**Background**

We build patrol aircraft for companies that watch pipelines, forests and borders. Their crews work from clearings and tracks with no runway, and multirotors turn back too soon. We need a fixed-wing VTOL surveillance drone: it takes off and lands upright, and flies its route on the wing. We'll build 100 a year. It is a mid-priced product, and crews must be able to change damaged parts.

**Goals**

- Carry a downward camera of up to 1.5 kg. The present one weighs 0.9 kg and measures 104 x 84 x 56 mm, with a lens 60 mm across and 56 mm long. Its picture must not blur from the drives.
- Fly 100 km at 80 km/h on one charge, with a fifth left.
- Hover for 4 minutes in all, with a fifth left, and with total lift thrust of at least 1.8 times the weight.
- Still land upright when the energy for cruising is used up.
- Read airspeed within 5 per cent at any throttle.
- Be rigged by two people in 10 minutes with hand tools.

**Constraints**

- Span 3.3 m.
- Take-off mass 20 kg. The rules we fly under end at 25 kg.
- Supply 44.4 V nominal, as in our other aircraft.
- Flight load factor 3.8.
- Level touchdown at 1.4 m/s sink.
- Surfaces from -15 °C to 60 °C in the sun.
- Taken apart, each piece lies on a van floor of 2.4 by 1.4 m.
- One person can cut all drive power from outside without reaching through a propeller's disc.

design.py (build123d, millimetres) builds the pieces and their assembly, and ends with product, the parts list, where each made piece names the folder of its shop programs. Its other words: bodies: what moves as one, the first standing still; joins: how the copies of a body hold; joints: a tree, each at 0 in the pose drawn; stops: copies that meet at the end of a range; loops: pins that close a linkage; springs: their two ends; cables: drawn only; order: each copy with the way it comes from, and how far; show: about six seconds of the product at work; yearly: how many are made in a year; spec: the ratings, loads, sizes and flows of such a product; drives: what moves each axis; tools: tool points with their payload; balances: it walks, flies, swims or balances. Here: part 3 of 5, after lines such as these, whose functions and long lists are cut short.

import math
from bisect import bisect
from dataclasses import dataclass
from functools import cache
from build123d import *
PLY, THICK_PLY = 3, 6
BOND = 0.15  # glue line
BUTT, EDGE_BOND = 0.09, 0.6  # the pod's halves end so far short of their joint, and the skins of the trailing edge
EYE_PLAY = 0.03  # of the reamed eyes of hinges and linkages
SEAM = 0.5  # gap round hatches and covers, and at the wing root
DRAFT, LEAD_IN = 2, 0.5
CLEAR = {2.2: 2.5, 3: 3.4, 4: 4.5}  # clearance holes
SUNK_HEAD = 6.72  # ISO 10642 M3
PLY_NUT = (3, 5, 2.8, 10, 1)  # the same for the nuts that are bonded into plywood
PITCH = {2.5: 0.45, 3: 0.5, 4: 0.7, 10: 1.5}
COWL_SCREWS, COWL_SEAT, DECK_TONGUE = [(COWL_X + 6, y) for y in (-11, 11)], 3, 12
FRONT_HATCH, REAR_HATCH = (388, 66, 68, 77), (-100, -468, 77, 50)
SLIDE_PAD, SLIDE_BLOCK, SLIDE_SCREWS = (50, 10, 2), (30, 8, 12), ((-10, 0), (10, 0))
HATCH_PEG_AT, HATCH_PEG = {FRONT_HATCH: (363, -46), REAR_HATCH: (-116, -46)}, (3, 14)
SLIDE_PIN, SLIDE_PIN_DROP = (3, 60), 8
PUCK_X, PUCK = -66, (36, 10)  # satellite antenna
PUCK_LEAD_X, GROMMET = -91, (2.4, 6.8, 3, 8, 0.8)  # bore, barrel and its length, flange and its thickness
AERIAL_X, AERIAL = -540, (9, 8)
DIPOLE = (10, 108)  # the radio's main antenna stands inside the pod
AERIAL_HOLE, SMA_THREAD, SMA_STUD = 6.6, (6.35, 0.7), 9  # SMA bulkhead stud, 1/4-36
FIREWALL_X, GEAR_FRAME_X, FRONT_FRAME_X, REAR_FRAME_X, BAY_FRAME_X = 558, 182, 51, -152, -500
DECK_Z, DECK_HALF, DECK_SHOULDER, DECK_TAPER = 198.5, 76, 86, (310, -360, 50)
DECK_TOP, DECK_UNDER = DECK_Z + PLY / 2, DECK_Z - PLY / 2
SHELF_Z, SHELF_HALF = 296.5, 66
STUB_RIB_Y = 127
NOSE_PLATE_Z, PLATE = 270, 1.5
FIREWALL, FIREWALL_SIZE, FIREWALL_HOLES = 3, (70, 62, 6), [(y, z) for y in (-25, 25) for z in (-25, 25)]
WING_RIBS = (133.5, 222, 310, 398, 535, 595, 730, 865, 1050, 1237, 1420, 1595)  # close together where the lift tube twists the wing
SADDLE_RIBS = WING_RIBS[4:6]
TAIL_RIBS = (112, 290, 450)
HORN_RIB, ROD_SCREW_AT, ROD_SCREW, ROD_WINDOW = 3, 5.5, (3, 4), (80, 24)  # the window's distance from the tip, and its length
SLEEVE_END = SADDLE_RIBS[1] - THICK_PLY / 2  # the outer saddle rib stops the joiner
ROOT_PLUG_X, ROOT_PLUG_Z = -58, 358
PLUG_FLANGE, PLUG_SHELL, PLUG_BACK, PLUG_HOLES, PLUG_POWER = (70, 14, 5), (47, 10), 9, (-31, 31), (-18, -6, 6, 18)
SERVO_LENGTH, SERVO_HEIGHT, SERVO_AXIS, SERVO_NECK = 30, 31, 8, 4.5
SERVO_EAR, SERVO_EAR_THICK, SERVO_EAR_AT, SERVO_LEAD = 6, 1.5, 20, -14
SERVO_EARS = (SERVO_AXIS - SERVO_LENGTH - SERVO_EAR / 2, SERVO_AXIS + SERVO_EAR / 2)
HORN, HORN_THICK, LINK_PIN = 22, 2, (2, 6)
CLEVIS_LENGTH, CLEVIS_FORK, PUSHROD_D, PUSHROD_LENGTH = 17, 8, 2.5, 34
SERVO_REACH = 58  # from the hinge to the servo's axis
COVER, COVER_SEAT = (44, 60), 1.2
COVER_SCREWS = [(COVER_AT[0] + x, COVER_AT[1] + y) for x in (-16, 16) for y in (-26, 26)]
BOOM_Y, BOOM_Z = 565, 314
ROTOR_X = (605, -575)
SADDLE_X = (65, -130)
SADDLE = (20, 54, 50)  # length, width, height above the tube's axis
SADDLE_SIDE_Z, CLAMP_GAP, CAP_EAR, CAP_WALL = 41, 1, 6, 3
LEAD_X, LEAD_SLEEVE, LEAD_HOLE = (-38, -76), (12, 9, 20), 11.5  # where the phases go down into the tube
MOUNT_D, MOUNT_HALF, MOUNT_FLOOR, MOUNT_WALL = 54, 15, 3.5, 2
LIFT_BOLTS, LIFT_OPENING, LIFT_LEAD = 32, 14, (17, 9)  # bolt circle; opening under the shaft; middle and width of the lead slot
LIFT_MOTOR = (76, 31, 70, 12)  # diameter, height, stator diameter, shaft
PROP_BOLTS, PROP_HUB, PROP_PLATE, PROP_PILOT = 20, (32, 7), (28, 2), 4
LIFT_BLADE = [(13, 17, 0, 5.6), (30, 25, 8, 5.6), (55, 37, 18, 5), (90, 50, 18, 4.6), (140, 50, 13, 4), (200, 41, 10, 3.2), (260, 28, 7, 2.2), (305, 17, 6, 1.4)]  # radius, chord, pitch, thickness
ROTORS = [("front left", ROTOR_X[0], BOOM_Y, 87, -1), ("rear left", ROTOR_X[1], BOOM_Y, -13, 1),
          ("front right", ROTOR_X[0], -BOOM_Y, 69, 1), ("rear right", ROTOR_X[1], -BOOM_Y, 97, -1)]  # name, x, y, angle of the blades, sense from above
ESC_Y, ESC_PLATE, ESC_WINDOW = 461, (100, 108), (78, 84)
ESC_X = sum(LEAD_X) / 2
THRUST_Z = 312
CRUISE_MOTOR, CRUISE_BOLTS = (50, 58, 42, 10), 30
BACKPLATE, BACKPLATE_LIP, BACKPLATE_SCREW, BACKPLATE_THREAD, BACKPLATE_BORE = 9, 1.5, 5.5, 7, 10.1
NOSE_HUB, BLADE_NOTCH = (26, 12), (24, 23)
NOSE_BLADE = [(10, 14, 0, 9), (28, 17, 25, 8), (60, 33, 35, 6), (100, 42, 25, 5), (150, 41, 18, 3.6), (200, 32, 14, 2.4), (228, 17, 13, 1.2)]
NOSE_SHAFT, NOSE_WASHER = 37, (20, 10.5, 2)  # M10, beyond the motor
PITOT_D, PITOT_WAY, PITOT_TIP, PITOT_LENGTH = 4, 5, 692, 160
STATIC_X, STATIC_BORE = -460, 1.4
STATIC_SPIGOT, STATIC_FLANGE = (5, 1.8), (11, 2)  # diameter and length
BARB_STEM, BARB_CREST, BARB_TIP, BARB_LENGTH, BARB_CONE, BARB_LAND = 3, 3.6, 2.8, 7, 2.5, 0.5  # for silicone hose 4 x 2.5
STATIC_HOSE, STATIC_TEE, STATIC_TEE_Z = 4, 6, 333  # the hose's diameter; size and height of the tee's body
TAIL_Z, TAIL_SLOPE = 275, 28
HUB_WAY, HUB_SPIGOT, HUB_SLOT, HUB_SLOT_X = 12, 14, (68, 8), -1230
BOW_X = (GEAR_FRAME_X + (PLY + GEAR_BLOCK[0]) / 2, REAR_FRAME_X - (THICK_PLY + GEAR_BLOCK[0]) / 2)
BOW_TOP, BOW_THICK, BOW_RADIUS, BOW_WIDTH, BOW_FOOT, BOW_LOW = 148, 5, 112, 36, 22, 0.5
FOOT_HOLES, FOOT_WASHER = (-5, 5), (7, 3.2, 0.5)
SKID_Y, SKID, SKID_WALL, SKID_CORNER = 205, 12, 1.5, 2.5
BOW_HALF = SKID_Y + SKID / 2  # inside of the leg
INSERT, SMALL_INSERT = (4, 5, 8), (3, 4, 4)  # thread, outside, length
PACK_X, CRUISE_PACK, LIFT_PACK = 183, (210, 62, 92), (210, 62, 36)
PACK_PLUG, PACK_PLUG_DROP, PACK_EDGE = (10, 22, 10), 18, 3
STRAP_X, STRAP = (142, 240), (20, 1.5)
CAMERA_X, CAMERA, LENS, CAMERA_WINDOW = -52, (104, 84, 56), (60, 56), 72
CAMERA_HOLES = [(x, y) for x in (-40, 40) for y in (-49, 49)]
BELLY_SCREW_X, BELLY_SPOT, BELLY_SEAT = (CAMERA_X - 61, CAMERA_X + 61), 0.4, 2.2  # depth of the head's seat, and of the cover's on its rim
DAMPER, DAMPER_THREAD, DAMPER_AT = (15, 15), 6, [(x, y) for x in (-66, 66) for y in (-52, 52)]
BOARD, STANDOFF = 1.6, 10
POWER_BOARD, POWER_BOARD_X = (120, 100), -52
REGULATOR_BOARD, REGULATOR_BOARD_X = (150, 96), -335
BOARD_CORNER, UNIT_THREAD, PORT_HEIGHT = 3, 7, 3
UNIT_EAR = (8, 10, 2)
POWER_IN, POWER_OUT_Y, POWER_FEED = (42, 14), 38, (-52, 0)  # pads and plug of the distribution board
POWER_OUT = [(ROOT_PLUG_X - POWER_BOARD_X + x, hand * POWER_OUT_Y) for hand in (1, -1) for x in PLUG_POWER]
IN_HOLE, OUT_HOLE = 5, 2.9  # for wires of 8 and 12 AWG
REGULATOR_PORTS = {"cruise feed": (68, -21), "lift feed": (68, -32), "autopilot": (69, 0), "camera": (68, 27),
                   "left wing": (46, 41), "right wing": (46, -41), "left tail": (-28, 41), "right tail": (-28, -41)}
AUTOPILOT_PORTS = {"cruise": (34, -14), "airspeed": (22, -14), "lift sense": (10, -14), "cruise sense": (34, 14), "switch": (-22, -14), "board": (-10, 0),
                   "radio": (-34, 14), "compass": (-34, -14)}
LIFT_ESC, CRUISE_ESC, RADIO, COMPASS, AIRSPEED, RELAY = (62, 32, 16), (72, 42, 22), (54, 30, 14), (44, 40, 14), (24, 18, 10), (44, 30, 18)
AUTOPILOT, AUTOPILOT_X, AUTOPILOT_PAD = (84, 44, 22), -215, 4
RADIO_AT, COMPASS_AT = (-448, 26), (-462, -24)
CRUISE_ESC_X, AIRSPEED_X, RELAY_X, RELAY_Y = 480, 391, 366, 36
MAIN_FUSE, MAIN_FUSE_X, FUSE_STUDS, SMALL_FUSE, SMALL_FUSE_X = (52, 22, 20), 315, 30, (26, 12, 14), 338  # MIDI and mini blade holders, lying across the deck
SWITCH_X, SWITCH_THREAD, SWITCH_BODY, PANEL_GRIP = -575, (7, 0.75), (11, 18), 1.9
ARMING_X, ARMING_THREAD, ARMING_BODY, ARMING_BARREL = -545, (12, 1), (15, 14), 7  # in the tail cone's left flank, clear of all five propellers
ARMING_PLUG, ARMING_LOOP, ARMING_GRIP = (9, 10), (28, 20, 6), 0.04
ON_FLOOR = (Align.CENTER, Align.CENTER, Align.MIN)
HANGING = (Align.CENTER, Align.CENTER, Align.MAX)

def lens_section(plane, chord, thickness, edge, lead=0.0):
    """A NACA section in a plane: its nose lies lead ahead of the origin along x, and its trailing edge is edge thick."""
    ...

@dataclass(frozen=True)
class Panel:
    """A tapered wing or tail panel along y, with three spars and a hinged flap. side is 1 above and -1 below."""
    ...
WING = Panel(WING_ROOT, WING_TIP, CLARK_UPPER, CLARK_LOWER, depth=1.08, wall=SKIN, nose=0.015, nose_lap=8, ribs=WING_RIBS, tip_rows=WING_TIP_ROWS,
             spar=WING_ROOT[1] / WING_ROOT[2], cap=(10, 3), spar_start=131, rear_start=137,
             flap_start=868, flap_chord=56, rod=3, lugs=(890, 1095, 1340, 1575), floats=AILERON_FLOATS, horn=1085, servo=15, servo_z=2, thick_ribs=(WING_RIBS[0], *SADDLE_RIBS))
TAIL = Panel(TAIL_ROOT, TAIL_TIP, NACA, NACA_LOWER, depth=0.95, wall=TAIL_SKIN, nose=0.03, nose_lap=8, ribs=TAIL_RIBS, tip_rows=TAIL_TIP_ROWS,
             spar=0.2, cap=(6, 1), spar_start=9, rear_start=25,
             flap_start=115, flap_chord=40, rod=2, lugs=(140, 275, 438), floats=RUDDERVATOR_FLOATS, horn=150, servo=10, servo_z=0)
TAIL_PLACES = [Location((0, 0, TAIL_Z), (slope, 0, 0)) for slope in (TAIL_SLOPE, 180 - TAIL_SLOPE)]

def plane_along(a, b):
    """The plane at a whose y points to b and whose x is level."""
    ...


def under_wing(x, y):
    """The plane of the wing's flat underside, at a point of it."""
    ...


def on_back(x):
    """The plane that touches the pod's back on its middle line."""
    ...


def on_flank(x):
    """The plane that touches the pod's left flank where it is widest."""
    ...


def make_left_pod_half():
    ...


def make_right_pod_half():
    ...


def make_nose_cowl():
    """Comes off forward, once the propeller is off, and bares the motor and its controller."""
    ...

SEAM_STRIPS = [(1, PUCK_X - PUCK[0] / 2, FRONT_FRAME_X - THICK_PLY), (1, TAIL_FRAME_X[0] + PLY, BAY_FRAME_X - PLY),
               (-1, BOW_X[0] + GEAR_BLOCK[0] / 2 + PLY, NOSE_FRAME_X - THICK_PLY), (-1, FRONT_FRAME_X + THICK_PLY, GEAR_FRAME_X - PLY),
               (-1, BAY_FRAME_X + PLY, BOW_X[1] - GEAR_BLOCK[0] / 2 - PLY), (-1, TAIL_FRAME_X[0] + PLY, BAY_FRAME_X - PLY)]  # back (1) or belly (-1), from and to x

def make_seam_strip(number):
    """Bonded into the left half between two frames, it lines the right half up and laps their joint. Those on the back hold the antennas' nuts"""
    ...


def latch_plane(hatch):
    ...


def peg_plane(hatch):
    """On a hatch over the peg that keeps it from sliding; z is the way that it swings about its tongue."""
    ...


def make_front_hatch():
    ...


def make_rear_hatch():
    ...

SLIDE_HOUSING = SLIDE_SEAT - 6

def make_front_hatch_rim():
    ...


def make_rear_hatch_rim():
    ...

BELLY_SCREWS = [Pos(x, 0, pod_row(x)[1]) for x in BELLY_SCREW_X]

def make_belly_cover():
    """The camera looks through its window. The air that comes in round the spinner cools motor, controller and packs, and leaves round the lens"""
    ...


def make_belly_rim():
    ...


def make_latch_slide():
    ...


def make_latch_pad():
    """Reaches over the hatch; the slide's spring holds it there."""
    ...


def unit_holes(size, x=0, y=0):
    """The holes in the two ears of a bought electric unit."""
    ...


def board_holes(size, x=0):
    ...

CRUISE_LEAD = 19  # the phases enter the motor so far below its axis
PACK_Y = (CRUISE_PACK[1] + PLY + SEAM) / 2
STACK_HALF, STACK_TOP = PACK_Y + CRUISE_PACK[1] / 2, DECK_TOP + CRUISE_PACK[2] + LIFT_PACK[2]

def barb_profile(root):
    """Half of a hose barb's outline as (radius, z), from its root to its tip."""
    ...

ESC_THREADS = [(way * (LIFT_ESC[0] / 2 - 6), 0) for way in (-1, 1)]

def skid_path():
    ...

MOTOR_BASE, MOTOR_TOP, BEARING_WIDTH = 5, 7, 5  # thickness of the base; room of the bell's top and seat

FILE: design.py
def motor_bell(motor):
    diameter, height, stator, shaft = motor
    with BuildPart() as bell:
        with Locations((0, 0, MOTOR_BASE + 1)):
            Cylinder(diameter / 2, height - MOTOR_BASE - 4, align=ON_FLOOR)
            chamfer(bell.edges().group_by(Axis.Z)[-1], 1.5)
            Cylinder(stator / 2 + 0.3, height - MOTOR_BASE - MOTOR_TOP, align=ON_FLOOR, mode=Mode.SUBTRACT)
        with BuildSketch(Plane.XY.offset(height)):  # air windows between the spokes
            with PolarLocations(0.37 * stator, 6, 30):
                RectangleRounded(0.2 * stator, 0.22 * stator, 0.05 * stator)
        extrude(amount=-MOTOR_TOP, mode=Mode.SUBTRACT)
        with Locations((0, 0, height)):
            Cylinder(shaft + 3, MOTOR_TOP - 1, align=HANGING)
        Cylinder(shaft / 2, height, align=ON_FLOOR)
        chamfer(bell.edges().group_by(Axis.Z)[0], LEAD_IN)
    return bell.part


def make_lift_motor_bell():
    with BuildPart() as bell:
        add(motor_bell(LIFT_MOTOR))
        with Locations((0, 0, LIFT_MOTOR[1])):
            Cylinder(PROP_PILOT / 2, PROP_HUB[1] + PROP_PLATE[1], align=ON_FLOOR)
            with PolarLocations(PROP_BOLTS / 2, 4, 45):
                Hole(1.5, MOTOR_TOP)  # M3
    return bell.part


def make_cruise_motor_bell():
    with BuildPart() as bell:
        add(motor_bell(CRUISE_MOTOR))
        Cylinder(CRUISE_MOTOR[3] / 2, CRUISE_MOTOR[1] + NOSE_SHAFT, align=ON_FLOOR)  # M10
        Hole(PITOT_WAY / 2)
    return bell.part


def propeller(rows, hub, sense):
    """Two twisted blades along x on a flat hub; sense is 1 if it turns anticlockwise about z."""
    sections = []
    for radius, chord, pitch, thickness in rows:
        ahead = Vector(0, sense * math.cos(math.radians(pitch)), math.sin(math.radians(pitch)))
        sections.append(lens_section(Plane((radius, 0, hub[1] / 2), x_dir=ahead, z_dir=(1, 0, 0)), chord, thickness, 0.6, 0.42 * chord))
    with BuildPart() as blades:
        Cylinder(hub[0] / 2, hub[1], align=ON_FLOOR, rotation=(0, 0, 90))
        with PolarLocations(0, 2):
            add(Solid.make_loft(sections))
    return blades.part


def make_lift_propeller(sense):
    with BuildPart() as prop:
        add(propeller(LIFT_BLADE, PROP_HUB, sense))
        Hole(PROP_PILOT / 2 + 0.02)
        with PolarLocations(PROP_BOLTS / 2, 4, 45):
            Hole(CLEAR[3] / 2)
    return prop.part


def make_nose_propeller():
    with BuildPart() as prop:
        add(propeller(NOSE_BLADE, NOSE_HUB, 1))
        Hole(BACKPLATE_BORE / 2)
    return prop.part


def make_servo_case(thickness):
    """A flat wing servo. Its output's axis is z, and its arm lies at z = 0."""
    middle = SERVO_AXIS - SERVO_LENGTH / 2
    with BuildPart() as case:
        with BuildSketch(Plane.XY.offset(SERVO_NECK)):
            with Locations((middle, 0)):
                RectangleRounded(SERVO_LENGTH, thickness, 1)
        extrude(amount=SERVO_HEIGHT)
        with BuildSketch(Plane.XZ):
            with Locations((middle, SERVO_EAR_AT)):
                SlotOverall(SERVO_LENGTH + 2 * SERVO_EAR, SERVO_EAR)
            with Locations(*[(x, SERVO_EAR_AT) for x in SERVO_EARS]):
                Circle(CLEAR[2.2] / 2, mode=Mode.SUBTRACT)
        extrude(amount=SERVO_EAR_THICK / 2, both=True)
        Cylinder(2.55, SERVO_NECK + 8, align=ON_FLOOR, mode=Mode.SUBTRACT)
    return case.part


def make_servo_arm():
    """The servo's splined output with its arm."""
    with BuildPart() as arm:
        with BuildSketch():
            Polygon((0, -3.5), (HORN, -2.5), (HORN, 2.5), (0, 3.5), align=None)
            with Locations((HORN, 0)):
                Circle(2.6)
                Circle((LINK_PIN[0] + EYE_PLAY) / 2, mode=Mode.SUBTRACT)
        extrude(amount=HORN_THICK / 2, both=True)
        with Locations((0, 0, -HORN_THICK)):
            Cylinder(4, SERVO_NECK + HORN_THICK - 0.2, align=ON_FLOOR)
        Cylinder(2.5, SERVO_NECK + 7.9, align=ON_FLOOR)
    return arm.part


def make_clevis():
    with BuildPart() as clevis:
        with BuildSketch():
            Circle(2.5)
            Rectangle(CLEVIS_LENGTH, 5, align=(Align.MIN, Align.CENTER))
            Circle(LINK_PIN[0] / 2 - 0.01, mode=Mode.SUBTRACT)
        extrude(amount=LINK_PIN[1] / 2, both=True)
        Box(2 * CLEVIS_FORK, CLEVIS_FORK, HORN_THICK + SEAM, mode=Mode.SUBTRACT)
        Cylinder(PUSHROD_D / 2, 2 * CLEVIS_LENGTH, rotation=(0, 90, 0), mode=Mode.SUBTRACT)
    return clevis.part

# ---------------------------------------------------------------- bought: electrics, all

def unit_case(size, fins):
    with BuildPart() as case:
        with BuildSketch():
            RectangleRounded(*size[:2], 2.5)
        extrude(amount=size[2])
        chamfer(case.edges().group_by(Axis.Z)[-1], 0.8)
        if fins:
            with Locations((0, 0, size[2])), GridLocations(1, 4, 1, fins):
                Box(size[0] - 14, 2, 6, mode=Mode.SUBTRACT)
    return case.part


def make_unit(size, fins=0):
    """A cased electric unit with an ear for an M3 screw at each end."""
    with BuildPart() as unit:
        with BuildSketch():
            RectangleRounded(size[0] + 2 * UNIT_EAR[0], UNIT_EAR[1], 2)
            with Locations(*unit_holes(size)):
                Circle(CLEAR[3] / 2, mode=Mode.SUBTRACT)
        extrude(amount=UNIT_EAR[2])
        add(unit_case(size, fins))
    return unit.part


def make_lift_controller():
    with BuildPart() as controller:
        add(unit_case(LIFT_ESC, 7))
        with Locations(*ESC_THREADS):
            Cylinder(1.5, UNIT_THREAD, align=ON_FLOOR, mode=Mode.SUBTRACT)  # M3
    return controller.part


def make_radio():
    with BuildPart() as radio:
        add(make_unit(RADIO, 6))
        Cylinder(DIPOLE[0] / 2 + 0.5, RADIO[2], align=ON_FLOOR)
        with Locations((0, 0, RADIO[2])):
            Hole(SMA_THREAD[0] / 2, SMA_STUD + 1)
    return radio.part


def make_pitot_probe():
    """z runs aft from its mouth. It takes the total pressure alone, ahead of the propeller."""
    with BuildPart() as probe:
        Cylinder(PITOT_D / 2, PITOT_LENGTH, align=ON_FLOOR)
        Hole(PITOT_D / 4)
    return probe.part


def make_static_tee():
    """Its arms lie along y and its stem along x. It evens out the two ports in a sideslip, and stands above them, so that rain runs back out."""
    root, tip = STATIC_TEE / 2, STATIC_TEE / 2 + BARB_LENGTH
    with BuildPart() as tee:
        Box(STATIC_TEE, STATIC_TEE, STATIC_TEE)
        for angle in (0, 180, 270):
            arm = Plane.XY.rotated((0, 0, angle))
            with BuildSketch(arm):
                Polygon((0, root), *barb_profile(root), (0, tip), align=None)
            revolve(axis=Axis(arm.origin, arm.y_dir))
            with Locations(Plane(arm.y_dir * tip, z_dir=arm.y_dir)):
                Hole(STATIC_BORE / 2, tip)
    return tee.part


def make_autopilot():
    with BuildPart() as unit:
        with BuildSketch():
            RectangleRounded(*AUTOPILOT[:2], 4)
        extrude(amount=AUTOPILOT[2])
        chamfer(unit.edges().group_by(Axis.Z)[-1], 1)
        with Locations(*[(x, y, AUTOPILOT[2]) for x, y in AUTOPILOT_PORTS.values()]):  # latching plugs
            Box(5, 9, 2 * PORT_HEIGHT)
    return unit.part


def make_autopilot_pad():
    with BuildPart() as pad:
        with BuildSketch():
            RectangleRounded(*AUTOPILOT[:2], 4)
        extrude(amount=AUTOPILOT_PAD)
    return pad.part


def panel_fitting(body, *steps):
    """A round body behind the skin, and steps of (diameter, from and to z) through it. z = 0 is the face that the nut bears on."""
    with BuildPart() as fitting:
        for d, low, high in ((body[0], -body[1], -PANEL_GRIP), *steps):
            with Locations((0, 0, low)):
                Cylinder(d / 2, high - low, align=ON_FLOOR)
    return fitting.part


def make_safety_switch():
    return panel_fitting(SWITCH_BODY, (SWITCH_THREAD[0], -PANEL_GRIP, 3), (4, 3, 6))  # threaded barrel, button


def make_arming_socket():
    with BuildPart() as socket:
        add(panel_fitting(ARMING_BODY, (ARMING_THREAD[0], -PANEL_GRIP, ARMING_BARREL)))
        with Locations((0, 0, ARMING_BARREL)):
            Hole((ARMING_PLUG[0] - ARMING_GRIP) / 2, ARMING_PLUG[1] + SEAM)
    return socket.part


def make_arming_plug():
    outside, inside, thickness = ARMING_LOOP
    with BuildPart() as plug:
        Cylinder(ARMING_PLUG[0] / 2, ARMING_PLUG[1], align=HANGING)
        Cylinder(ARMING_BODY[0] / 2, thickness, align=ON_FLOOR)
        with BuildSketch(Plane.XZ):  # finger loop
            with Locations((0, thickness + inside / 2 + 1)):
                Circle(outside / 2)
                Circle(inside / 2, mode=Mode.SUBTRACT)
        extrude(amount=thickness / 2, both=True)
    return plug.part


def make_pack(size):
    with BuildPart() as pack:
        Box(*size, align=ON_FLOOR)
        fillet(pack.edges(), PACK_EDGE)
        with Locations((size[0] / 2, 0, size[2] - PACK_PLUG_DROP)):
            Box(*PACK_PLUG, align=(Align.MIN, Align.CENTER, Align.CENTER))
    return pack.part


def make_strap():
    with BuildPart() as strap:
        with BuildSketch(Plane.YZ):
            with Locations((0, (DECK_UNDER + STACK_TOP) / 2)):
                RectangleRounded(2 * (STACK_HALF + STRAP[1]), STACK_TOP - DECK_UNDER + 2 * STRAP[1], STRAP[1])
                Rectangle(2 * STACK_HALF, STACK_TOP - DECK_UNDER, mode=Mode.SUBTRACT)
        extrude(amount=STRAP[0] / 2, both=True)
    return strap.part


def make_camera():
    with BuildPart() as camera:
        Box(*CAMERA, align=ON_FLOOR)
        fillet(camera.edges().filter_by(Axis.Z), 6)
        Cylinder(LENS[0] / 2, LENS[1], align=HANGING)
        with Locations((0, 0, -LENS[1])):
            Cone(LENS[0] / 2 - 3, LENS[0] / 2 - 9, 5, align=ON_FLOOR, mode=Mode.SUBTRACT)
        with BuildSketch():  # ears
            with Locations(*[(x, 0) for x, _ in CAMERA_HOLES[::2]]):
                RectangleRounded(UNIT_EAR[1], 2 * CAMERA_HOLES[-1][1] + UNIT_EAR[0], 2)
            with Locations(*CAMERA_HOLES):
                Circle(CLEAR[3] / 2, mode=Mode.SUBTRACT)
        extrude(amount=UNIT_EAR[2])
    return camera.part


def make_damper():
    with BuildPart() as damper:
        Cylinder(DAMPER[0] / 2, DAMPER[1], align=ON_FLOOR)
        with Locations((0, 0, 0), (0, 0, DAMPER[1])):
            Cylinder(2, 2 * DAMPER_THREAD, mode=Mode.SUBTRACT)
    return damper.part


def make_root_connector(is_plug):
    """Its flange lies on z = 0 behind a rib, and its shell passes through the rib. Its screws are reached with the wing off."""
    with BuildPart() as connector:
        with BuildSketch():
            RectangleRounded(*PLUG_FLANGE[:2], 2)
            with Locations(*[(x, 0) for x in PLUG_HOLES]):
                Circle(1.5, mode=Mode.SUBTRACT)  # M3
        extrude(amount=PLUG_FLANGE[2])
        with BuildSketch(Plane.XY.offset(-THICK_PLY)):
            RectangleRounded(*PLUG_SHELL, 2)
        extrude(amount=THICK_PLY + PLUG_BACK)
        with BuildSketch(Plane.XY.offset(-THICK_PLY)):
            RectangleRounded(*(size - (2.6 if is_plug else 2.2) for size in PLUG_SHELL), 1)
        extrude(amount=-THICK_PLY if is_plug else THICK_PLY, mode=Mode.ADD if is_plug else Mode.SUBTRACT)
    return connector.part


def make_antenna(size):
    """An antenna on an SMA stud."""
    with BuildPart() as antenna:
        Cylinder(size[0] / 2, size[1], align=ON_FLOOR)
        fillet(antenna.edges().group_by(Axis.Z)[-1], 3)
        Cylinder(SMA_THREAD[0] / 2, SMA_STUD, align=HANGING)
    return antenna.part


def make_board(size):
    with BuildPart() as board:
        with BuildSketch():
            RectangleRounded(*size, BOARD_CORNER)
            with Locations(*board_holes(size)):
                Circle(1.6, mode=Mode.SUBTRACT)
        extrude(amount=BOARD)
    return board.part


def make_distribution_board():
    with BuildPart() as board:
        add(make_board(POWER_BOARD))
        with Locations(POWER_IN, (POWER_IN[0], -POWER_IN[1])):
            Hole(IN_HOLE / 2)
        with Locations(*POWER_OUT):
            Hole(OUT_HOLE / 2)
    return board.part


def make_regulator_board():
    return make_board(REGULATOR_BOARD)


# ---------------------------------------------------------------- bought: fasteners

HEADS = {("ISO4762", 3): (5.5, 3, 2.5), ("ISO4762", 4): (7, 4, 3), ("ISO4762", 5): (8.5, 5, 4), ("ISO7380", 3): (5.7, 1.65, 2), ("ISO7380", 4): (7.6, 2.2, 2.5),
         ("TAPPING", 2.2): (4.2, 1.8, 1.3)}  # diameter, height, recess


@cache
def make_screw(standard, d, length):
    head, height, recess = HEADS[standard, d]
    with BuildPart() as screw:
        Cylinder(head / 2, height, align=ON_FLOOR)
        fillet(screw.edges().group_by(Axis.Z)[-1], height * {"ISO4762": 0.1, "ISO7380": 0.85, "TAPPING": 0.45}[standard])
        Cylinder(d / 2, length, align=HANGING)
        chamfer(screw.edges().group_by(Axis.Z)[0], d * (0.4 if standard == "TAPPING" else 0.12))
        with BuildSketch(Plane.XY.offset(height)):
            RegularPolygon(recess / 2, 6, major_radius=False)
        extrude(amount=-0.55 * height, mode=Mode.SUBTRACT)
    return screw.part


@cache
def make_nut(d, across, height, collar=0):
    with BuildPart() as nut:
        with BuildSketch():
            RegularPolygon(across / 2, 6, major_radius=False)
        extrude(amount=height)
        if collar:
            Cylinder(0.45 * across, collar, align=ON_FLOOR)
        Hole(d / 2)
    return nut.part


@cache
def make_pin(d, length):
    with BuildPart() as pin:
        Cylinder(d / 2, length, align=ON_FLOOR)
        chamfer(pin.edges().filter_by(GeomType.CIRCLE), d / 10)
    return pin.part


def make_pushrod():
    with BuildPart() as rod:
        Cylinder(PUSHROD_D / 2, PUSHROD_LENGTH, align=HANGING)
    return rod.part


def make_rod_screw():
    """A set screw in one piece with its nylon tip, which ends on z = 0"""
    d, length = ROD_SCREW
    with BuildPart() as screw:
        Cylinder(d / 4, length, align=ON_FLOOR)
        with Locations((0, 0, length)):
            Cylinder(d / 2, length - d / 4, align=HANGING)
        with BuildSketch(Plane.XY.offset(length)):
            RegularPolygon(d / 4, 6, major_radius=False)
        extrude(amount=-0.4 * d, mode=Mode.SUBTRACT)
    return screw.part


def make_sunk_screw(d, length):
    with BuildPart() as screw:
        Cone(d / 2, SUNK_HEAD / 2, (SUNK_HEAD - d) / 2, align=HANGING)
        Cylinder(d / 2, length, align=HANGING)
        with BuildSketch():
            RegularPolygon(1, 6, major_radius=False)
        extrude(amount=-1.1, mode=Mode.SUBTRACT)
    return screw.part


def make_insert(d, outside, length):
    with BuildPart() as insert:
        Cylinder(outside / 2, length, align=HANGING)
        Hole(d / 2)
    return insert.part


@cache
def make_flanged_nut(d, barrel, length, flange, thickness):
    with BuildPart() as nut:
        Cylinder(flange / 2, thickness, align=ON_FLOOR)
        Cylinder(barrel / 2, length, align=HANGING)
        Hole(d / 2)
    return nut.part


HEXAGON_STANDOFF_M = 3  # thread, major diameter
HEXAGON_STANDOFF_L = 10  # length
HEXAGON_STANDOFF_AF = 5.5  # width across flats
HEXAGON_STANDOFF_DEPTH = 5.0  # thread depth from each end; half of L where it runs right through


def make_hexagon_standoff_standoff():
    up = (Align.CENTER, Align.CENTER, Align.MIN)
    with BuildPart() as standoff:
        Cylinder(0.59 * HEXAGON_STANDOFF_AF, HEXAGON_STANDOFF_L, align=up)
        chamfer(standoff.edges().filter_by(GeomType.CIRCLE), 0.08 * HEXAGON_STANDOFF_AF)  # turned ends, which cut the hexagon's corners
        with BuildSketch():
            RegularPolygon(HEXAGON_STANDOFF_AF / 2, 6, major_radius=False, rotation=30)
        extrude(amount=HEXAGON_STANDOFF_L, mode=Mode.INTERSECT)
        with Locations((0, 0, 0), (0, 0, HEXAGON_STANDOFF_L - HEXAGON_STANDOFF_DEPTH)):
            Cylinder(HEXAGON_STANDOFF_M / 2, HEXAGON_STANDOFF_DEPTH, align=up, mode=Mode.SUBTRACT)  # threads, at their major diameter
    return standoff.part


def make_skid_plug():
    with BuildPart() as plug:
        with BuildSketch():
            RectangleRounded(SKID, SKID, SKID_CORNER)
        extrude(amount=3)
        chamfer(plug.edges().group_by(Axis.Z)[-1], 2)
        with BuildSketch():
            RectangleRounded(SKID - 2 * SKID_WALL, SKID - 2 * SKID_WALL, SKID_CORNER - SKID_WALL)
        extrude(amount=-10)
    return plug.part


# ---------------------------------------------------------------- places

AHEAD, LEFT, UP = Vector(1, 0, 0), Vector(0, 1, 0), Vector(0, 0, 1)
HERE = Location()


def handed(vector, hand):
    """A point or direction of the left side as it is (1), or on the right (-1)."""
    x, y, z = vector
    return Vector(x, hand * y, z)


def both(*places):
    """Places on the left, then the same on the right, for pieces that are symmetric about their own XZ plane."""
    planes = [Plane(place) if isinstance(place, Location) else place for place in places]
    return [Plane(handed(p.origin, hand), handed(p.x_dir, hand), handed(p.z_dir, hand)).location for hand in (1, -1) for p in planes]


def pointing(at, way):
    return Plane(at, z_dir=way).location


def cap_place(panel, side):
    a, b = (p - UP * side * panel.cap[1] / 2 for p in panel.spar_ends(panel.spar_x, side, panel.cap[0]))
    return plane_along((a + b) / 2, b) * Rot(0, 0, 90)


@dataclass
class Linkage:
    """Where the hinge, servo and pushrod of a left panel lie. Arm and horn are equally long and parallel."""
    panel: Panel
    place: Location

    def __post_init__(self):
        panel = self.panel
        base = self.place * panel.hinge_plane(panel.horn).location
        self.plane, self.hinge = Plane(base), base.position
        self.lugs = [self.place * panel.hinge_plane(y).location for y in panel.lugs]
        self.rod = self.place * panel.hinge_plane(panel.flap_start + 3).location * Rot(-90, 0, 0)
        self.rod_length = math.floor((panel.hinge(panel.end - 3) - panel.hinge(panel.flap_start + 3)).length)
        self.rod_screw = base * pointing((0, panel.rod_screw, -panel.rod / 2), -UP)
        self.servo = base * Location((SERVO_REACH, 0, panel.servo_z), (-90, 0, 0))
        self.arm = self.servo * Rot(0, 0, 90)
        reach = math.hypot(SERVO_REACH, panel.servo_z)
        horn = base * Location((0, 0, -HORN), (-90, 0, -math.degrees(math.atan2(panel.servo_z, SERVO_REACH))))
        self.clevises = [horn, horn * Location((reach, 0, 0), (0, 0, 180))]
        self.pins = [place * Pos(0, 0, -LINK_PIN[1] / 2) for place in self.clevises]
        self.pushrod = horn * Location(((reach + PUSHROD_LENGTH) / 2, 0, 0), (0, 90, 0))
        self.lock_nuts = [place * Location((CLEVIS_LENGTH, 0, 0), (0, 90, 0)) for place in self.clevises]
        self.servo_screws = [base * pointing((SERVO_REACH + x, SERVO_EAR_AT, panel.servo_z - SERVO_EAR_THICK / 2), -UP) for x in SERVO_EARS]
        self.cover_screws = [base * pointing((x, y, panel.cover_z - COVER_SEAT), -UP) for x, y in COVER_SCREWS]


AILERON, RUDDERVATOR = LINKAGES = Linkage(WING, HERE), Linkage(TAIL, TAIL_PLACES[0])
RIGHT_TAIL = both(TAIL_PLACES[0])[1]
WING_NOSES, TAIL_NOSES = (both(link.place * link.panel.spar_face(link.panel.nose_x).location) for link in LINKAGES)
LATCHES = [latch_plane(hatch) for hatch in (FRONT_HATCH, REAR_HATCH)]
MOUNTS = [Location((x, y, BOOM_Z), (0, 0, 0 if x > 0 else 180)) for _, x, y, _, _ in ROTORS]
MOTORS = [place * Pos(0, 0, MOUNT_HALF) for place in MOUNTS]
BELLS = [Location((x, y, BOOM_Z + MOUNT_HALF), (0, 0, angle)) for _, x, y, angle, _ in ROTORS]
PROPS = [place * Pos(0, 0, LIFT_MOTOR[1]) for place in BELLS]
CRUISE = Plane((FIREWALL_X + FIREWALL / 2, 0, THRUST_Z), x_dir=LEFT, z_dir=AHEAD).location
BEHIND_FIREWALL = CRUISE * Location((0, 0, -FIREWALL), (180, 0, 0))
NOSE = CRUISE * Pos(0, 0, CRUISE_MOTOR[1])
ESC_PLACE = under_wing(ESC_X, ESC_Y).offset(-BUTT).location  # on the paint
STUB_FACE, ROOT_FACE = STUB_RIB_Y - THICK_PLY / 2, WING_RIBS[0] + THICK_PLY / 2  # the ribs' faces that look away from the joint
TRAY_Z, POWER_BOARD_Z, REGULATOR_BOARD_Z = DECK_TOP + DAMPER[1], SHELF_Z + PLY / 2 + STANDOFF, DECK_TOP + STANDOFF
BOARD_SCREWS = [*[(x, y, POWER_BOARD_Z) for x, y in board_holes(POWER_BOARD, POWER_BOARD_X)], *[(x, y, REGULATOR_BOARD_Z) for x, y in board_holes(REGULATOR_BOARD, REGULATOR_BOARD_X)]]
SKID_ENDS = [Plane(skid_path() @ t + LEFT * SKID_Y, x_dir=LEFT, z_dir=(skid_path() % t) * way) for t, way in ((0, -1), (1, 1))]
SWITCH, ARMING = (on_flank(x).offset(0.05).location for x in (SWITCH_X, ARMING_X))  # on the paint
SADDLE_PLATES = [Plane((x, BOOM_Y + way * (SADDLE[1] / 2 + THICK_PLY), BOOM_Z + SADDLE_SIDE_Z), AHEAD, LEFT * way).location for way in (-1, 1) for x in SADDLE_X]
FEET = [pointing((x + dx, BOW_HALF + BOW_THICK, SKID / 2), LEFT) for x in BOW_X for dx in FOOT_HOLES]
PITOT = Plane((PITOT_TIP, 0, THRUST_Z), x_dir=UP, z_dir=-AHEAD).location
STATIC_PORT = on_flank(STATIC_X).reverse()
STATIC_TEE_AT = Vector(BAY_FRAME_X + (PLY + STATIC_TEE) / 2, 0, STATIC_TEE_Z)
CAMERA_Z = TRAY_Z - UNIT_EAR[2]
ACROSS = Rot(0, 0, 90)
ANTENNAS = [on_back(x).location for x in (PUCK_X, AERIAL_X)]


def bolt_circle(diameter):
    return PolarLocations(diameter / 2, 4, 45).local_locations


# ---------------------------------------------------------------- harness

AWG8, AWG12, AWG14, AWG22, SIGNAL, LOOM, COAX = 6, 4, 3.2, 1.2, 2.2, 4, 1.4  # outside diameters
RED, BLACK, GREY, PHASES = "red silicone", "black silicone", "grey plastic", ("yellow silicone", "blue silicone", "black silicone")
CORES = (RED, BLACK, "white silicone")  # supply, return and signal


def cable(d, finish, *corners):
    """A cable along straight runs, with its corners rounded."""
    corners = [Vector(c) for c in corners]
    ways = [(b - a).normalized() for a, b in zip(corners, corners[1:])]
    through = [(corners[0], ways[0])]
    for corner, before, after in zip(corners[1:], ways, ways[1:]):
        back = max(3.4 * d * math.tan(math.radians(before.get_angle(after)) / 2), d)
        through += [(corner - before * back, before), (corner + after * back, after)]
    through.append((corners[-1], ways[-1]))
    return {"d": d, "finish": finish, "through": [["frame", [round(v, 2) for v in at], [round(v, 3) for v in way]] for at, way in through]}


def bundle(d, finishes, *corners):
    """Three cores side by side along one way."""
    corners = [Vector(c) for c in corners]
    ways = [(b - a).normalized() for a, b in zip(corners, corners[1:])]
    leads = []
    for finish, place in zip(finishes, PolarLocations(0.6 * d, 3).local_locations):
        run = [(pointing(corners[0], ways[0]) * place).position]
        for corner, before, after in zip(corners[1:], ways, [*ways[1:], ways[-1]]):
            run.append(run[-1] + before * ((corner - run[-1]).dot(before + after) / before.dot(before + after)))
        leads.append(cable(d, finish, *run))
    return leads


def arch(a, b, z):
    return a, (*a[:2], z), (*b[:2], z), b


def regulator_port(name, rise=0):
    x, y = REGULATOR_PORTS[name]
    return REGULATOR_BOARD_X + x, y, REGULATOR_BOARD_Z + BOARD + rise


def autopilot_port(name, rise=0):
    x, y = AUTOPILOT_PORTS[name]
    return AUTOPILOT_X + x, y, DECK_TOP + AUTOPILOT_PAD + AUTOPILOT[2] + PORT_HEIGHT + rise


def power_cables():
    lift_x, lift_z = PACK_X + LIFT_PACK[0] / 2 + PACK_PLUG[0], STACK_TOP - PACK_PLUG_DROP
    cruise_x, cruise_z = PACK_X + CRUISE_PACK[0] / 2 + PACK_PLUG[0], DECK_TOP + CRUISE_PACK[2] - PACK_PLUG_DROP
    inner, outer, side = PACK_Y - 6, PACK_Y + 6, STACK_HALF + 10
    relay_in, relay_out, relay_top, stud_z = RELAY_Y - 7, RELAY_Y + 12, DECK_TOP + RELAY[2], DECK_TOP + 10
    pad_x, pad_y, pad_z, over = POWER_BOARD_X + POWER_IN[0], POWER_IN[1], POWER_BOARD_Z + BOARD, POWER_BOARD_Z + 26
    esc_x, esc_z = CRUISE_ESC_X - CRUISE_ESC[0] / 2, NOSE_PLATE_Z + 15
    motor_x, motor_z = FIREWALL_X + FIREWALL / 2, THRUST_Z - CRUISE_LEAD
    feed_x, feed_y, feed_z = regulator_port("cruise feed")
    lift_feed = arch((POWER_BOARD_X + POWER_FEED[0], POWER_FEED[1], pad_z), regulator_port("lift feed"), over)
    fuse_x, fuse_y, fuse_z, fuse_out = MAIN_FUSE_X, RELAY_Y + FUSE_STUDS / 2, DECK_TOP + MAIN_FUSE[2], MAIN_FUSE_X + MAIN_FUSE[1] / 2
    small_z = DECK_TOP + SMALL_FUSE[2]

    def to_regulator(hand):
        return (-200, hand * (side - 3), cruise_z), (feed_x, feed_y + 1.5 * hand, cruise_z), (feed_x, feed_y + 1.5 * hand, feed_z)

    return [
        *[cable(AWG8, BLACK, (x, inner, z), (x + 22, inner, z), (x + 22, -inner, z), (x, -inner, z)) for x, z in ((lift_x, lift_z), (cruise_x, cruise_z))],  # packs in series
        cable(AWG8, RED, (lift_x, -outer, lift_z), (lift_x + 30, -outer, lift_z), (fuse_x, -fuse_y, fuse_z + 20), (fuse_x, -fuse_y, fuse_z)),  # lift plus to its fuse
        *[cable(d, RED, (fuse_out, hand * relay_in, stud_z), (RELAY_X - RELAY[1] / 2, hand * relay_in, stud_z)) for d, hand in ((AWG8, -1), (AWG12, 1))],  # fuses to the relays
        cable(AWG8, RED, (RELAY_X, -relay_out, relay_top), (RELAY_X, -relay_out, relay_top + 42), (fuse_x, -side - 10, relay_top + 42), (90, -side, over), (20, -side, over),
              (pad_x, -pad_y, over), (pad_x, -pad_y, pad_z)),  # on to the distribution board
        cable(AWG8, BLACK, (lift_x, outer, lift_z), (lift_x + 22, outer, lift_z), (lift_x + 22, side + 10, lift_z), (20, side, over), (pad_x, pad_y, over), (pad_x, pad_y, pad_z)),  # lift minus
        cable(AWG12, RED, (cruise_x, outer, cruise_z), (cruise_x + 25, outer, cruise_z), (fuse_x, fuse_y, fuse_z + 16), (fuse_x, fuse_y, fuse_z)),  # cruise plus to its fuse
        cable(AWG12, RED, (RELAY_X, relay_out, relay_top), (RELAY_X, relay_out, cruise_z), (esc_x - 34, 15, esc_z), (esc_x, 15, esc_z)),  # on to the controller
        cable(AWG12, BLACK, (cruise_x, -outer, cruise_z), (RELAY_X, -outer, cruise_z), (esc_x - 34, -15, esc_z), (esc_x, -15, esc_z)),  # cruise minus
        *bundle(AWG14, PHASES, (esc_x + CRUISE_ESC[0], 0, esc_z + 3), (motor_x - 38, 0, esc_z + 3), (motor_x - 25, 0, motor_z), (motor_x, 0, motor_z)),
        cable(AWG14, RED, *arch((fuse_x + 6, fuse_y + 5, fuse_z), (SMALL_FUSE_X, 8, small_z), fuse_z + 13)),  # from the live stud of the cruise fuse to the avionics fuse
        cable(SIGNAL, RED, (SMALL_FUSE_X, -8, small_z), (SMALL_FUSE_X, -8, fuse_z + 20), (SMALL_FUSE_X, side - 3, fuse_z + 20), *to_regulator(1)),  # avionics plus
        cable(SIGNAL, BLACK, (cruise_x - 5, -PACK_Y - PACK_PLUG[1] / 2, cruise_z), (cruise_x - 5, 3 - side, cruise_z), *to_regulator(-1)),  # avionics minus
        *[cable(SIGNAL, finish, *(Vector(corner) + LEFT * 1.5 * hand for corner in lift_feed)) for finish, hand in ((RED, -1), (BLACK, 1))],  # the avionics' second feed
    ]


def wing_cables(hand):
    pod_end, wing_end, esc_near, esc_far, esc_z = STUB_FACE - PLUG_BACK, ROOT_FACE + PLUG_BACK, ESC_Y - LIFT_ESC[0] / 2, ESC_Y + LIFT_ESC[0] / 2, ESC_PLACE.position.Z + 11
    runs = []
    for k, dx in enumerate(PLUG_POWER):
        x, finish, esc_x = ROOT_PLUG_X + dx, (RED, BLACK)[k % 2], LEAD_X[dx < 0] + (-7, 7)[k % 2]
        runs += [(AWG12, finish, [(x, POWER_OUT_Y, POWER_BOARD_Z + BOARD), (x, POWER_OUT_Y, ROOT_PLUG_Z), (x, pod_end, ROOT_PLUG_Z)]),
                 (AWG12, finish, [(x, wing_end, ROOT_PLUG_Z), (x, esc_near - 32, ROOT_PLUG_Z), (esc_x, esc_near - 8, esc_z), (esc_x, esc_near, esc_z)])]
    for x, dx in zip(LEAD_X, (1.2, -1.2)):  # throttle signals
        runs.append((SIGNAL, GREY, [(ROOT_PLUG_X + dx, wing_end, ROOT_PLUG_Z + 2), (ROOT_PLUG_X + dx, wing_end + 20, ROOT_PLUG_Z + 2), (x, esc_near - 60, ROOT_PLUG_Z + 8),
                                    (x, esc_near - 22, ROOT_PLUG_Z + 8), (x, esc_near - 8, esc_z), (x, esc_near, esc_z)]))
    to_aileron = [(ROOT_PLUG_X, wing_end, ROOT_PLUG_Z - 1), (ROOT_PLUG_X, WING.flap_start + 20, ROOT_PLUG_Z + 3), WING.lead(-70), WING.lead(SERVO_NECK)]
    port = "left wing"
    runs.append((LOOM, GREY, [regulator_port(port), regulator_port(port, 70), (REAR_FRAME_X - 20, 66, 320), (ROOT_PLUG_X, 66, 320),
                              (ROOT_PLUG_X, 66, ROOT_PLUG_Z), (ROOT_PLUG_X, pod_end, ROOT_PLUG_Z)]))
    port, in_tail = "left tail", Plane(TAIL_PLACES[0]).from_local_coords
    to_tail = [regulator_port(port), regulator_port(port, 50), (BAY_FRAME_X, 4, TAIL_Z), (HUB_SLOT_X - 10, 4, TAIL_Z), in_tail((HUB_SLOT_X - 24, 40, 0)),
               in_tail(TAIL.lead(-60)), in_tail(TAIL.lead(SERVO_NECK))]
    cables = [cable(d, finish, *(handed(c, hand) for c in corners)) for d, finish, corners in runs]
    for corners in (to_aileron, to_tail):
        cables += bundle(AWG22, CORES, *(handed(c, hand) for c in corners))
    for x, rotor in zip(LEAD_X, ROTOR_X):
        under = rotor - math.copysign(LIFT_LEAD[0], rotor)
        corners = [(x, esc_far, esc_z), (x, esc_far + 10, esc_z), (x, esc_far + 26, esc_z + 4), (x, BOOM_Y, esc_z + 4),
                   (x, BOOM_Y, BOOM_Z), (under, BOOM_Y, BOOM_Z), (under, BOOM_Y, BOOM_Z + MOUNT_HALF)]
        cables += bundle(AWG14, PHASES, *(handed(c, hand) for c in corners))
    return cables


def signal_cables():
    def forward(port, hand, z, *rest):
        """From the autopilot along one side of the packs."""
        top = autopilot_port(port, z - autopilot_port(port)[2])
        return bundle(AWG22, CORES, autopilot_port(port), top, (top[0], hand * lane, z), (DECK_TAPER[0] + 20, hand * lane, z), *rest)

    def onto_relay(hand, dx, z):
        return (RELAY_X + dx, hand * (RELAY_Y - 12), z), (RELAY_X + dx, hand * (RELAY_Y - 12), DECK_TOP + RELAY[2])

    def from_flank(place, body, dx=0):
        return [(place * Pos(dx, 0, -body[1] - out)).position for out in (0, 16)]

    def bridge(*ends):
        return bundle(AWG22, CORES, *arch(*ends))

    lane = STACK_HALF + 9
    radio, compass, airspeed = ((*at, DECK_TOP + size[2]) for at, size in ((RADIO_AT, RADIO), (COMPASS_AT, COMPASS), ((AIRSPEED_X, 0), AIRSPEED)))
    aerial, puck_lead = (ANTENNAS[1] * Pos(0, 0, -SMA_STUD)).position, on_back(PUCK_LEAD_X).from_local_coords
    camera = (CAMERA_X - CAMERA[0] / 2, REGULATOR_PORTS["camera"][1], TRAY_Z + 30)
    barb = [STATIC_PORT.from_local_coords((0, 0, STATIC_SPIGOT[1] + STATIC_FLANGE[1] + BARB_LENGTH + out)) for out in (0, 18)]
    tee_arm, hose_x, static_y, static_z, drop_x = STATIC_TEE / 2 + BARB_LENGTH, AIRSPEED_X + 4, 8, 235, -400
    to_tee = [*barb, *(STATIC_TEE_AT + LEFT * (tee_arm + out) for out in (24, 0))]
    return [
        *forward("cruise", -1, 250, (410, -8, NOSE_PLATE_Z + 11), (CRUISE_ESC_X - CRUISE_ESC[0] / 2, -8, NOSE_PLATE_Z + 11)),
        *forward("airspeed", -1, 245, (345, -7, 245), (AIRSPEED_X, -7, 245), (AIRSPEED_X, -7, airspeed[2])),
        *forward("lift sense", -1, 240, *onto_relay(-1, -8, 240)), *forward("cruise sense", 1, 245, *onto_relay(1, -8, 245)),
        *[cable(SIGNAL, GREY, *from_flank(ARMING, ARMING_BODY, 2 * hand), (BAY_FRAME_X, 34, z), (DECK_TAPER[1], lane, z), (DECK_TAPER[0] + 20, lane, z), *onto_relay(hand, 8, z))
          for hand, z in ((1, 250), (-1, 256))],  # the arming plug's two loops
        *bundle(AWG22, CORES, *from_flank(SWITCH, SWITCH_BODY), (BAY_FRAME_X, 14, 258), (*autopilot_port("switch")[:2], 258), autopilot_port("switch")),
        cable(LOOM, GREY, *arch(autopilot_port("board"), regulator_port("autopilot"), 250)),
        cable(LOOM, GREY, (camera[0], radio[1] - 9, 262), (radio[0] + 23, radio[1] - 9, 262), (radio[0] + 23, radio[1] - 9, radio[2])),  # video and camera control
        *bridge(autopilot_port("radio"), (radio[0] + 15, *radio[1:]), 244),
        *bridge(autopilot_port("compass"), (compass[0] + 12, *compass[1:]), 244),
        cable(SIGNAL, GREY, regulator_port("camera"), (*regulator_port("camera")[:2], camera[2]), camera),
        cable(COAX, BLACK, (radio[0] - 15, *radio[1:]), (radio[0] - 15, radio[1], 300), aerial - UP * 25, aerial),
        cable(COAX, BLACK, (compass[0] - 12, *compass[1:]), (compass[0] - 12, compass[1], 300), (REAR_FRAME_X, compass[1], 364),
              puck_lead((0, 0, -26)), puck_lead((0, 0, 6)), puck_lead((PUCK_X - PUCK_LEAD_X - PUCK[0] / 2, 0, 6))),
        cable(PITOT_D, "clear", (hose_x, 0, airspeed[2]), (hose_x, 0, THRUST_Z), (PITOT_TIP - PITOT_LENGTH, 0, THRUST_Z)),  # pitot hose
        *[cable(STATIC_HOSE, "clear", *(handed(corner, hand) for corner in to_tee)) for hand in (1, -1)],  # static hoses, from each port up to the tee
        cable(STATIC_HOSE, "clear", STATIC_TEE_AT + AHEAD * tee_arm, (radio[0], 0, STATIC_TEE_Z), (drop_x, lane, 300), (drop_x, lane, static_z),
              (hose_x, lane, static_z), (hose_x, static_y, static_z), (hose_x, static_y, airspeed[2])),  # and on to the airspeed sensor
    ]


# ---------------------------------------------------------------- names, joins and order

SIDES = (("Left", 1, 0), ("Right", -1, 1))  # name, hand, number of the set
STRIPS = [f"Seam strip {k + 1}-1" for k in range(len(SEAM_STRIPS))]


def of(piece, count=1, number=0):
    """The names of one set of copies."""
    return [f"{piece}-{number * count + k + 1}" for k in range(count)]


def one(piece, number=0):
    return f"{piece}-{number + 1}"


def joined(how, first, *others):
    return [[first, other, how] for other in others]


def put(copies, way=None, travel=60, **words):
    step = {"put": [copies] if isinstance(copies, str) else copies, **words}
    return step if way is None else {**step, "from": way, "travel": travel}


def group(name, steps, way, travel):
    return [{"group": name, "steps": steps}, put("@" + name, way, travel)]


def motor_parts(kind, number=0):
    return [*(one(f"{kind} motor {part}", number) for part in ("base", "stator", "bell")), *of(f"{kind} motor bearing", 2, number)]


def panel_joins(panel, word, surface, side, n):
    """Skins on the spars and ribs, and the hinge and linkage of the flap."""
    skins = [f"{side} {face} {word.lower()} skin-1" for face in ("upper", "lower")]
    ribs = [one(f"{word} rib {k + 1}", n) for k in range(len(panel.ribs))]
    caps, rear, link = of(f"{word} spar cap", 2, n), one(f"{word} rear spar", n), n + 2 * (panel is TAIL)
    nose_spar, nose_strip = (one(f"Tail nose {kind}", n) if panel is TAIL else f"{side} nose {kind}-1" for kind in ("spar", "strip"))
    return [*joined("glue", one(f"{word} web", n), *ribs, *caps), *joined("glue", rear, *ribs[panel is WING:], *of(f"{surface} lug", len(panel.lugs), n)),
            *joined("glue", nose_spar, nose_strip, *(ribs if panel is WING else ["Tail hub-1"])),
            *[join for skin, cap in zip(skins, caps) for join in joined("glue", skin, cap, nose_spar, rear, *ribs)], [*skins, "glue"],
            [skins[1], f"{side} {word.lower()} servo frame-1", "glue"],
            *[[pin, clevis, "press"] for pin, clevis in zip(of("Clevis pin", 2, link), of("Clevis", 2, link))]]

def side_joins(side, n):
    half, root, inner, outer = f"{side} pod half-1", one("Wing rib 1", n), f"{side} inner aileron-1", f"{side} outer aileron-1"
    lock, saddle_ribs = f"{side} root lock-1", [one(f"Wing rib {WING_RIBS.index(y) + 1}", n) for y in SADDLE_RIBS]
    return [
        *joined("glue", half, "Nose frame-1", "Gear frame-1", "Front main frame-1", "Rear main frame-1", "Bay frame-1", "Front tail frame-1", "Rear tail frame-1",
                "Front hatch rim-1", "Rear hatch rim-1", "Belly rim-1", one("Stub rib", n), lock, one("Static port", n), *STRIPS),
        *joined("glue", one("Stub rib", n), "Front main frame-1", "Rear main frame-1", "Centre sleeve-1", lock), [lock, one("Root insert", n), "press"], [STRIPS[n], one("Antenna nut", n), "glue"],
        *joined("glue", one("Motor cheek", n), "Nose frame-1", "Motor frame-1", "Nose plate-1"),
        *panel_joins(WING, "Wing", "Aileron", side, n), *panel_joins(TAIL, "Tail", "Ruddervator", side, n),
        *joined("glue", one("Wing sleeve", n), *[one(f"Wing rib {k + 1}", n) for k, y in enumerate(WING_RIBS) if y < SLEEVE_END]),
        *[join for saddle in of("Saddle", 2, n) for join in joined("glue", saddle, *saddle_ribs)],
        *joined("glue", one("Controller frame", n), *of("Frame nut", 4, n)),
        [root, one("Root pin", n), "glue"], [root, one("Root tongue", n), "glue"], [f"{side} lower wing skin-1", one("Controller frame", n), "glue"],
        *joined("glue", f"{side} wing tip-1", f"{side} upper wing skin-1", f"{side} lower wing skin-1"),
        [inner, outer, "glue"],
        *[[end, f"{side} {face} tail skin-1", "glue"] for end in ("Tail hub-1", one("Tail tip", n)) for face in ("upper", "lower")],
        *joined("glue", "Tail hub-1", one("Tail web", n), one("Tail rear spar", n), *of("Tail spar cap", 2, n)),
        *joined("clamp", one("Lift tube", n), *of("Motor mount", 2, n), *of("Saddle cap", 2, n)), *joined("press", one("Lift tube", n), *of("Lead sleeve", 2, n)),
        *joined("press", one("Skid", n), *of("Skid plug", 2, n)),
    ]


def linkage_steps(linkage, word, side, hand, n):
    link, down, along = n + 2 * (linkage is RUDDERVATOR), handed(-linkage.plane.z_dir, hand), handed(linkage.plane.y_dir, hand)
    rod_way, clevises = handed(Plane(linkage.pushrod).z_dir, hand), of("Clevis", 2, link)
    return [put(one("Aileron rod" if linkage is AILERON else "Ruddervator rod", n), along, linkage.rod_length + 100), put(one("Rod screw", link), down),
            put([one(f"{word} servo", n), one(f"{word} servo arm", n)], down), put(of("Servo screw", 2, link), down),
            put(f"{side} {word.lower()} servo cover-1", down), put(of("Cover screw", 4, link), down),
            *group(f"{side} {word} pushrod",
                   [put(one("Pushrod", link)), *[put(piece, rod_way * end) for ends in (of("Pushrod nut", 2, link), clevises) for piece, end in zip(ends, (-1, 1))]], down, 60),
            put(of("Clevis pin", 2, link), path=[along * 12, down * 60])]


def wing_steps(side, hand, n):
    out, along, down = LEFT * hand, handed(AILERON.plane.y_dir, hand), handed(-Plane(ESC_PLACE).z_dir, hand)
    ribs, rib_screws, plates = {y: one(f"Wing rib {k + 1}", n) for k, y in enumerate(WING_RIBS)}, of("Rib screw", 8, n), of("Saddle plate", 4, n)
    tube = [put(one("Lift tube", n)), put(of("Lead sleeve", 2, n), UP)]
    for k, way in zip((2 * n, 2 * n + 1), (1, -1)):
        tube += [*group(f"mount {k + 1}", [put(one("Motor mount", k)), put(one("Mount pin", k), -UP)], AHEAD * way, 120),
                 put(of("Pinch screw", 2, k), LEFT * way), put(motor_parts("Lift", k), UP), put(of("Lift motor screw", 4, k), -UP)]
    return group(f"{side} wing", [
        put(one("Wing web", n)),
        *group(f"{side} root rib", [put(ribs[WING_RIBS[0]]), put(one("Root tongue", n), out), put(one("Root pin", n), -out), put(one("Root plug", n), out),
                                    put(of("Plug screw", 2, n), -out)], UP, 80),
        *group(f"{side} saddle box", [put(ribs[SADDLE_RIBS[0]]), put(of("Saddle", 2, n), out, 80), put(plates[:2], -out), put(rib_screws[:4], -out),
                                      put(ribs[SADDLE_RIBS[1]], out), put(plates[2:], out), put(rib_screws[4:], out)], UP, 100),
        put([rib for y, rib in ribs.items() if y not in WING.thick_ribs], UP, 80),
        *[put(cap, way) for cap, way in zip(of("Wing spar cap", 2, n), (UP, -UP))],
        put(one("Wing sleeve", n), -out, 520), put(f"{side} nose spar-1", AHEAD), put(one("Wing rear spar", n), -AHEAD, 200),
        put(of("Aileron lug", len(WING.lugs), n), handed(-AILERON.plane.x_dir, hand), 200),
        *group(f"{side} aileron", [put(f"{side} inner aileron-1"), put(f"{side} outer aileron-1", along)], handed(-AILERON.plane.x_dir, hand), 200),
        put(f"{side} lower wing skin-1", -UP, 80), put([one("Controller frame", n), f"{side} wing servo frame-1"], UP, 80), put(of("Frame nut", 4, n), -down),
        put(f"{side} upper wing skin-1", UP, 80), put(f"{side} nose strip-1", AHEAD), put(f"{side} wing tip-1", handed(WING.spar_plane(WING.nose_x).x_dir, hand)),
        *group(f"{side} controllers", [put(one("Controller plate", n)), put(of("Lift controller", 2, n), -down), put(of("Controller screw", 4, n), down)], down, 60),
        put(of("Plate screw", 4, n), down),
        *linkage_steps(AILERON, "Wing", side, hand, n),
        *group(f"{side} lift tube", tube, -UP, 120),
        *[step for k in (2 * n, 2 * n + 1) for step in group(f"cap {k + 1}", [put(one("Saddle cap", k)), put(one("Cap pin", k), -UP)], -UP, 60)],
        put(of("Cap screw", 8, n), -UP),
    ], out, 520)


def tail_steps(side, hand, n):
    def way(vector):
        return handed((Rot(TAIL_SLOPE, 0, 0) * Pos(vector)).position, hand)

    up, spar, aft = way(UP), way(TAIL.spar_plane(TAIL.spar_x).x_dir), handed(-RUDDERVATOR.plane.x_dir, hand)
    caps = of("Tail spar cap", 2, n)
    return [*group(f"{side} tail spar", [put(one("Tail web", n)), put([one(f"Tail rib {k + 1}", n) for k in range(len(TAIL_RIBS))], up), put(caps[0], up), put(caps[1], -up)], spar, 130),
            put(one("Tail rear spar", n), -AHEAD, 150), put(of("Ruddervator lug", len(TAIL.lugs), n), aft, 150), put(f"{side} ruddervator-1", aft, 150),
            put(one("Tail nose spar", n), AHEAD, 220),
            put(f"{side} lower tail skin-1", -up, 25), put(f"{side} tail servo frame-1", up), put(f"{side} upper tail skin-1", up),
            put(one("Tail nose strip", n), AHEAD, 220), put(one("Tail tip", n), spar),
            *linkage_steps(RUDDERVATOR, "Tail", side, hand, n)]


def hatch_steps(name, hatch, n):
    """The tongue goes in first, and the hatch swings down."""
    hinge, up = on_back(hatch[1]), LATCHES[n].z_dir
    return [{"group": name, "steps": [put(f"{name}-1"), put(one("Hatch peg", n), peg_plane(hatch).z_dir)]},
            put("@" + name, turn={"at": hinge.origin, "axis": LEFT, "angle": -5}, path=[hinge.x_dir * 14 + hinge.z_dir, UP * 80]),
            put(one("Latch pad", n), up), put(of("Pad screw", 2, n), up)]


def stub_rib_steps(side, hand, n):
    return group(f"{side} stub rib", [put(one("Stub rib", n)), put(one("Root socket", n), LEFT * -hand), put(of("Socket screw", 2, n), LEFT * hand)], LEFT * hand, 60)


def pod_half_steps(side, hand, n):
    return group(f"{side} pod half", [put(f"{side} pod half-1"), put(one("Static port", n), handed(STATIC_PORT.z_dir, hand), 120)], LEFT * hand, 200)


def rim_steps(name, n):
    latch = LATCHES[n]
    return group(name, [put(f"{name}-1"), put(one("Latch spring", n), latch.z_dir), put(one("Latch slide", n), latch.z_dir), put(one("Latch pin", n), path=[latch.x_dir * -65, UP * -80])], -LEFT, 260)


def made(material, finish, *names, **words):
    return {name: {"folder": name.lower().replace(" ", "_"), "material": material, "finish": finish, **words} for name in names}


def standard(size, *names):
    return {name: {"bought": size} for name in names}


def bought(name, material, finish, grams, **words):
    return {"bought": name, "material": material, "finish": finish, "grams": grams, **words}


def tapped(d, points, z0, z1):
    return [{"male": False, "d": d, "pitch": PITCH[d], "from": [x, y, z0], "to": [x, y, z1]} for x, y, *_ in points]


def motor_pieces(kind, name, bolts, grams, finish, threads):
    return {f"{kind} motor base": bought(name, "aluminium", "black anodised", grams[0], threads=tapped(4, [p.position for p in bolt_circle(bolts)], 0, MOTOR_BASE)),
            f"{kind} motor stator": bought(name, "copper on silicon steel", "copper", grams[1]),
            f"{kind} motor bell": bought(name, "aluminium and steel", finish, grams[2], threads=threads),
            f"{kind} motor bearing": bought(name, "bearing steel", "steel", grams[3])}


if __name__ == "__main__":
    m3_button, m3_deck, m4_motor, m4_damper = make_screw("ISO7380", 3, 6), make_screw("ISO7380", 3, 8), make_screw("ISO4762", 4, 8), make_screw("ISO7380", 4, 8)
    small_tapping, m3_long, m3_sunk, m3_nut = make_screw("TAPPING", 2.2, 6.5), make_screw("ISO4762", 3, 12), make_sunk_screw(3, 10), make_nut(3, 5.5, 2.4, 4)

    def copies(piece, places):
        return [place * piece for place in places]

    assembly = Compound(children=[
        HERE * make_left_pod_half(),  # Left pod half-1
        HERE * make_right_pod_half(),  # Right pod half-1
        HERE * make_nose_cowl(),  # Nose cowl-1
        *copies(m3_deck, [pointing((x, y, DECK_UNDER - COWL_SEAT), -UP) for x, y in COWL_SCREWS]),  # Cowl screw
        *copies(make_flanged_nut(*PLY_NUT), [Pos(x, y, DECK_TOP) for x, y in COWL_SCREWS]),  # Cowl nut
        HERE * make_seam_strip(1),  # Seam strip 1-1
        HERE * make_seam_strip(2),  # Seam strip 2-1
        HERE * make_seam_strip(3),  # Seam strip 3-1
        HERE * make_seam_strip(4),  # Seam strip 4-1
        HERE * make_seam_strip(5),  # Seam strip 5-1
        HERE * make_seam_strip(6),  # Seam strip 6-1
        HERE * make_front_hatch(),  # Front hatch-1
        HERE * make_rear_hatch(),  # Rear hatch-1
        *copies(make_pin(*HATCH_PEG), [peg_plane(hatch) * Pos(0, 0, -HATCH_PEG[1]) for hatch in HATCH_PEG_AT]),  # Hatch peg
        HERE * make_front_hatch_rim(),  # Front hatch rim-1
        HERE * make_rear_hatch_rim(),  # Rear hatch rim-1
        HERE * make_belly_rim(),  # Belly rim-1
        HERE * make_belly_cover(),  # Belly cover-1
        *copies(make_insert(*SMALL_INSERT), [place * pointing((0, 0, BELLY_SEAT), -UP) for place in BELLY_SCREWS]),  # Belly insert
        *copies(m3_button, [place * pointing((0, 0, BELLY_SPOT), -UP) for place in BELLY_SCREWS]),  # Belly screw
        *copies(make_latch_slide(), [latch.location for latch in LATCHES]),  # Latch slide
        *copies(make_latch_pad(), [latch.location for latch in LATCHES]),  # Latch pad
        *copies(small_tapping, [latch * Pos(x, y, BOND + SLIDE_PAD[2]) for latch in LATCHES for x, y in SLIDE_SCREWS]),  # Pad screw
        *copies(make_pin(*SLIDE_PIN), [latch * pointing((SLIDE_HOUSING, 0, -SLIDE_PIN_DROP), AHEAD) for latch in LATCHES]),  # Latch pin
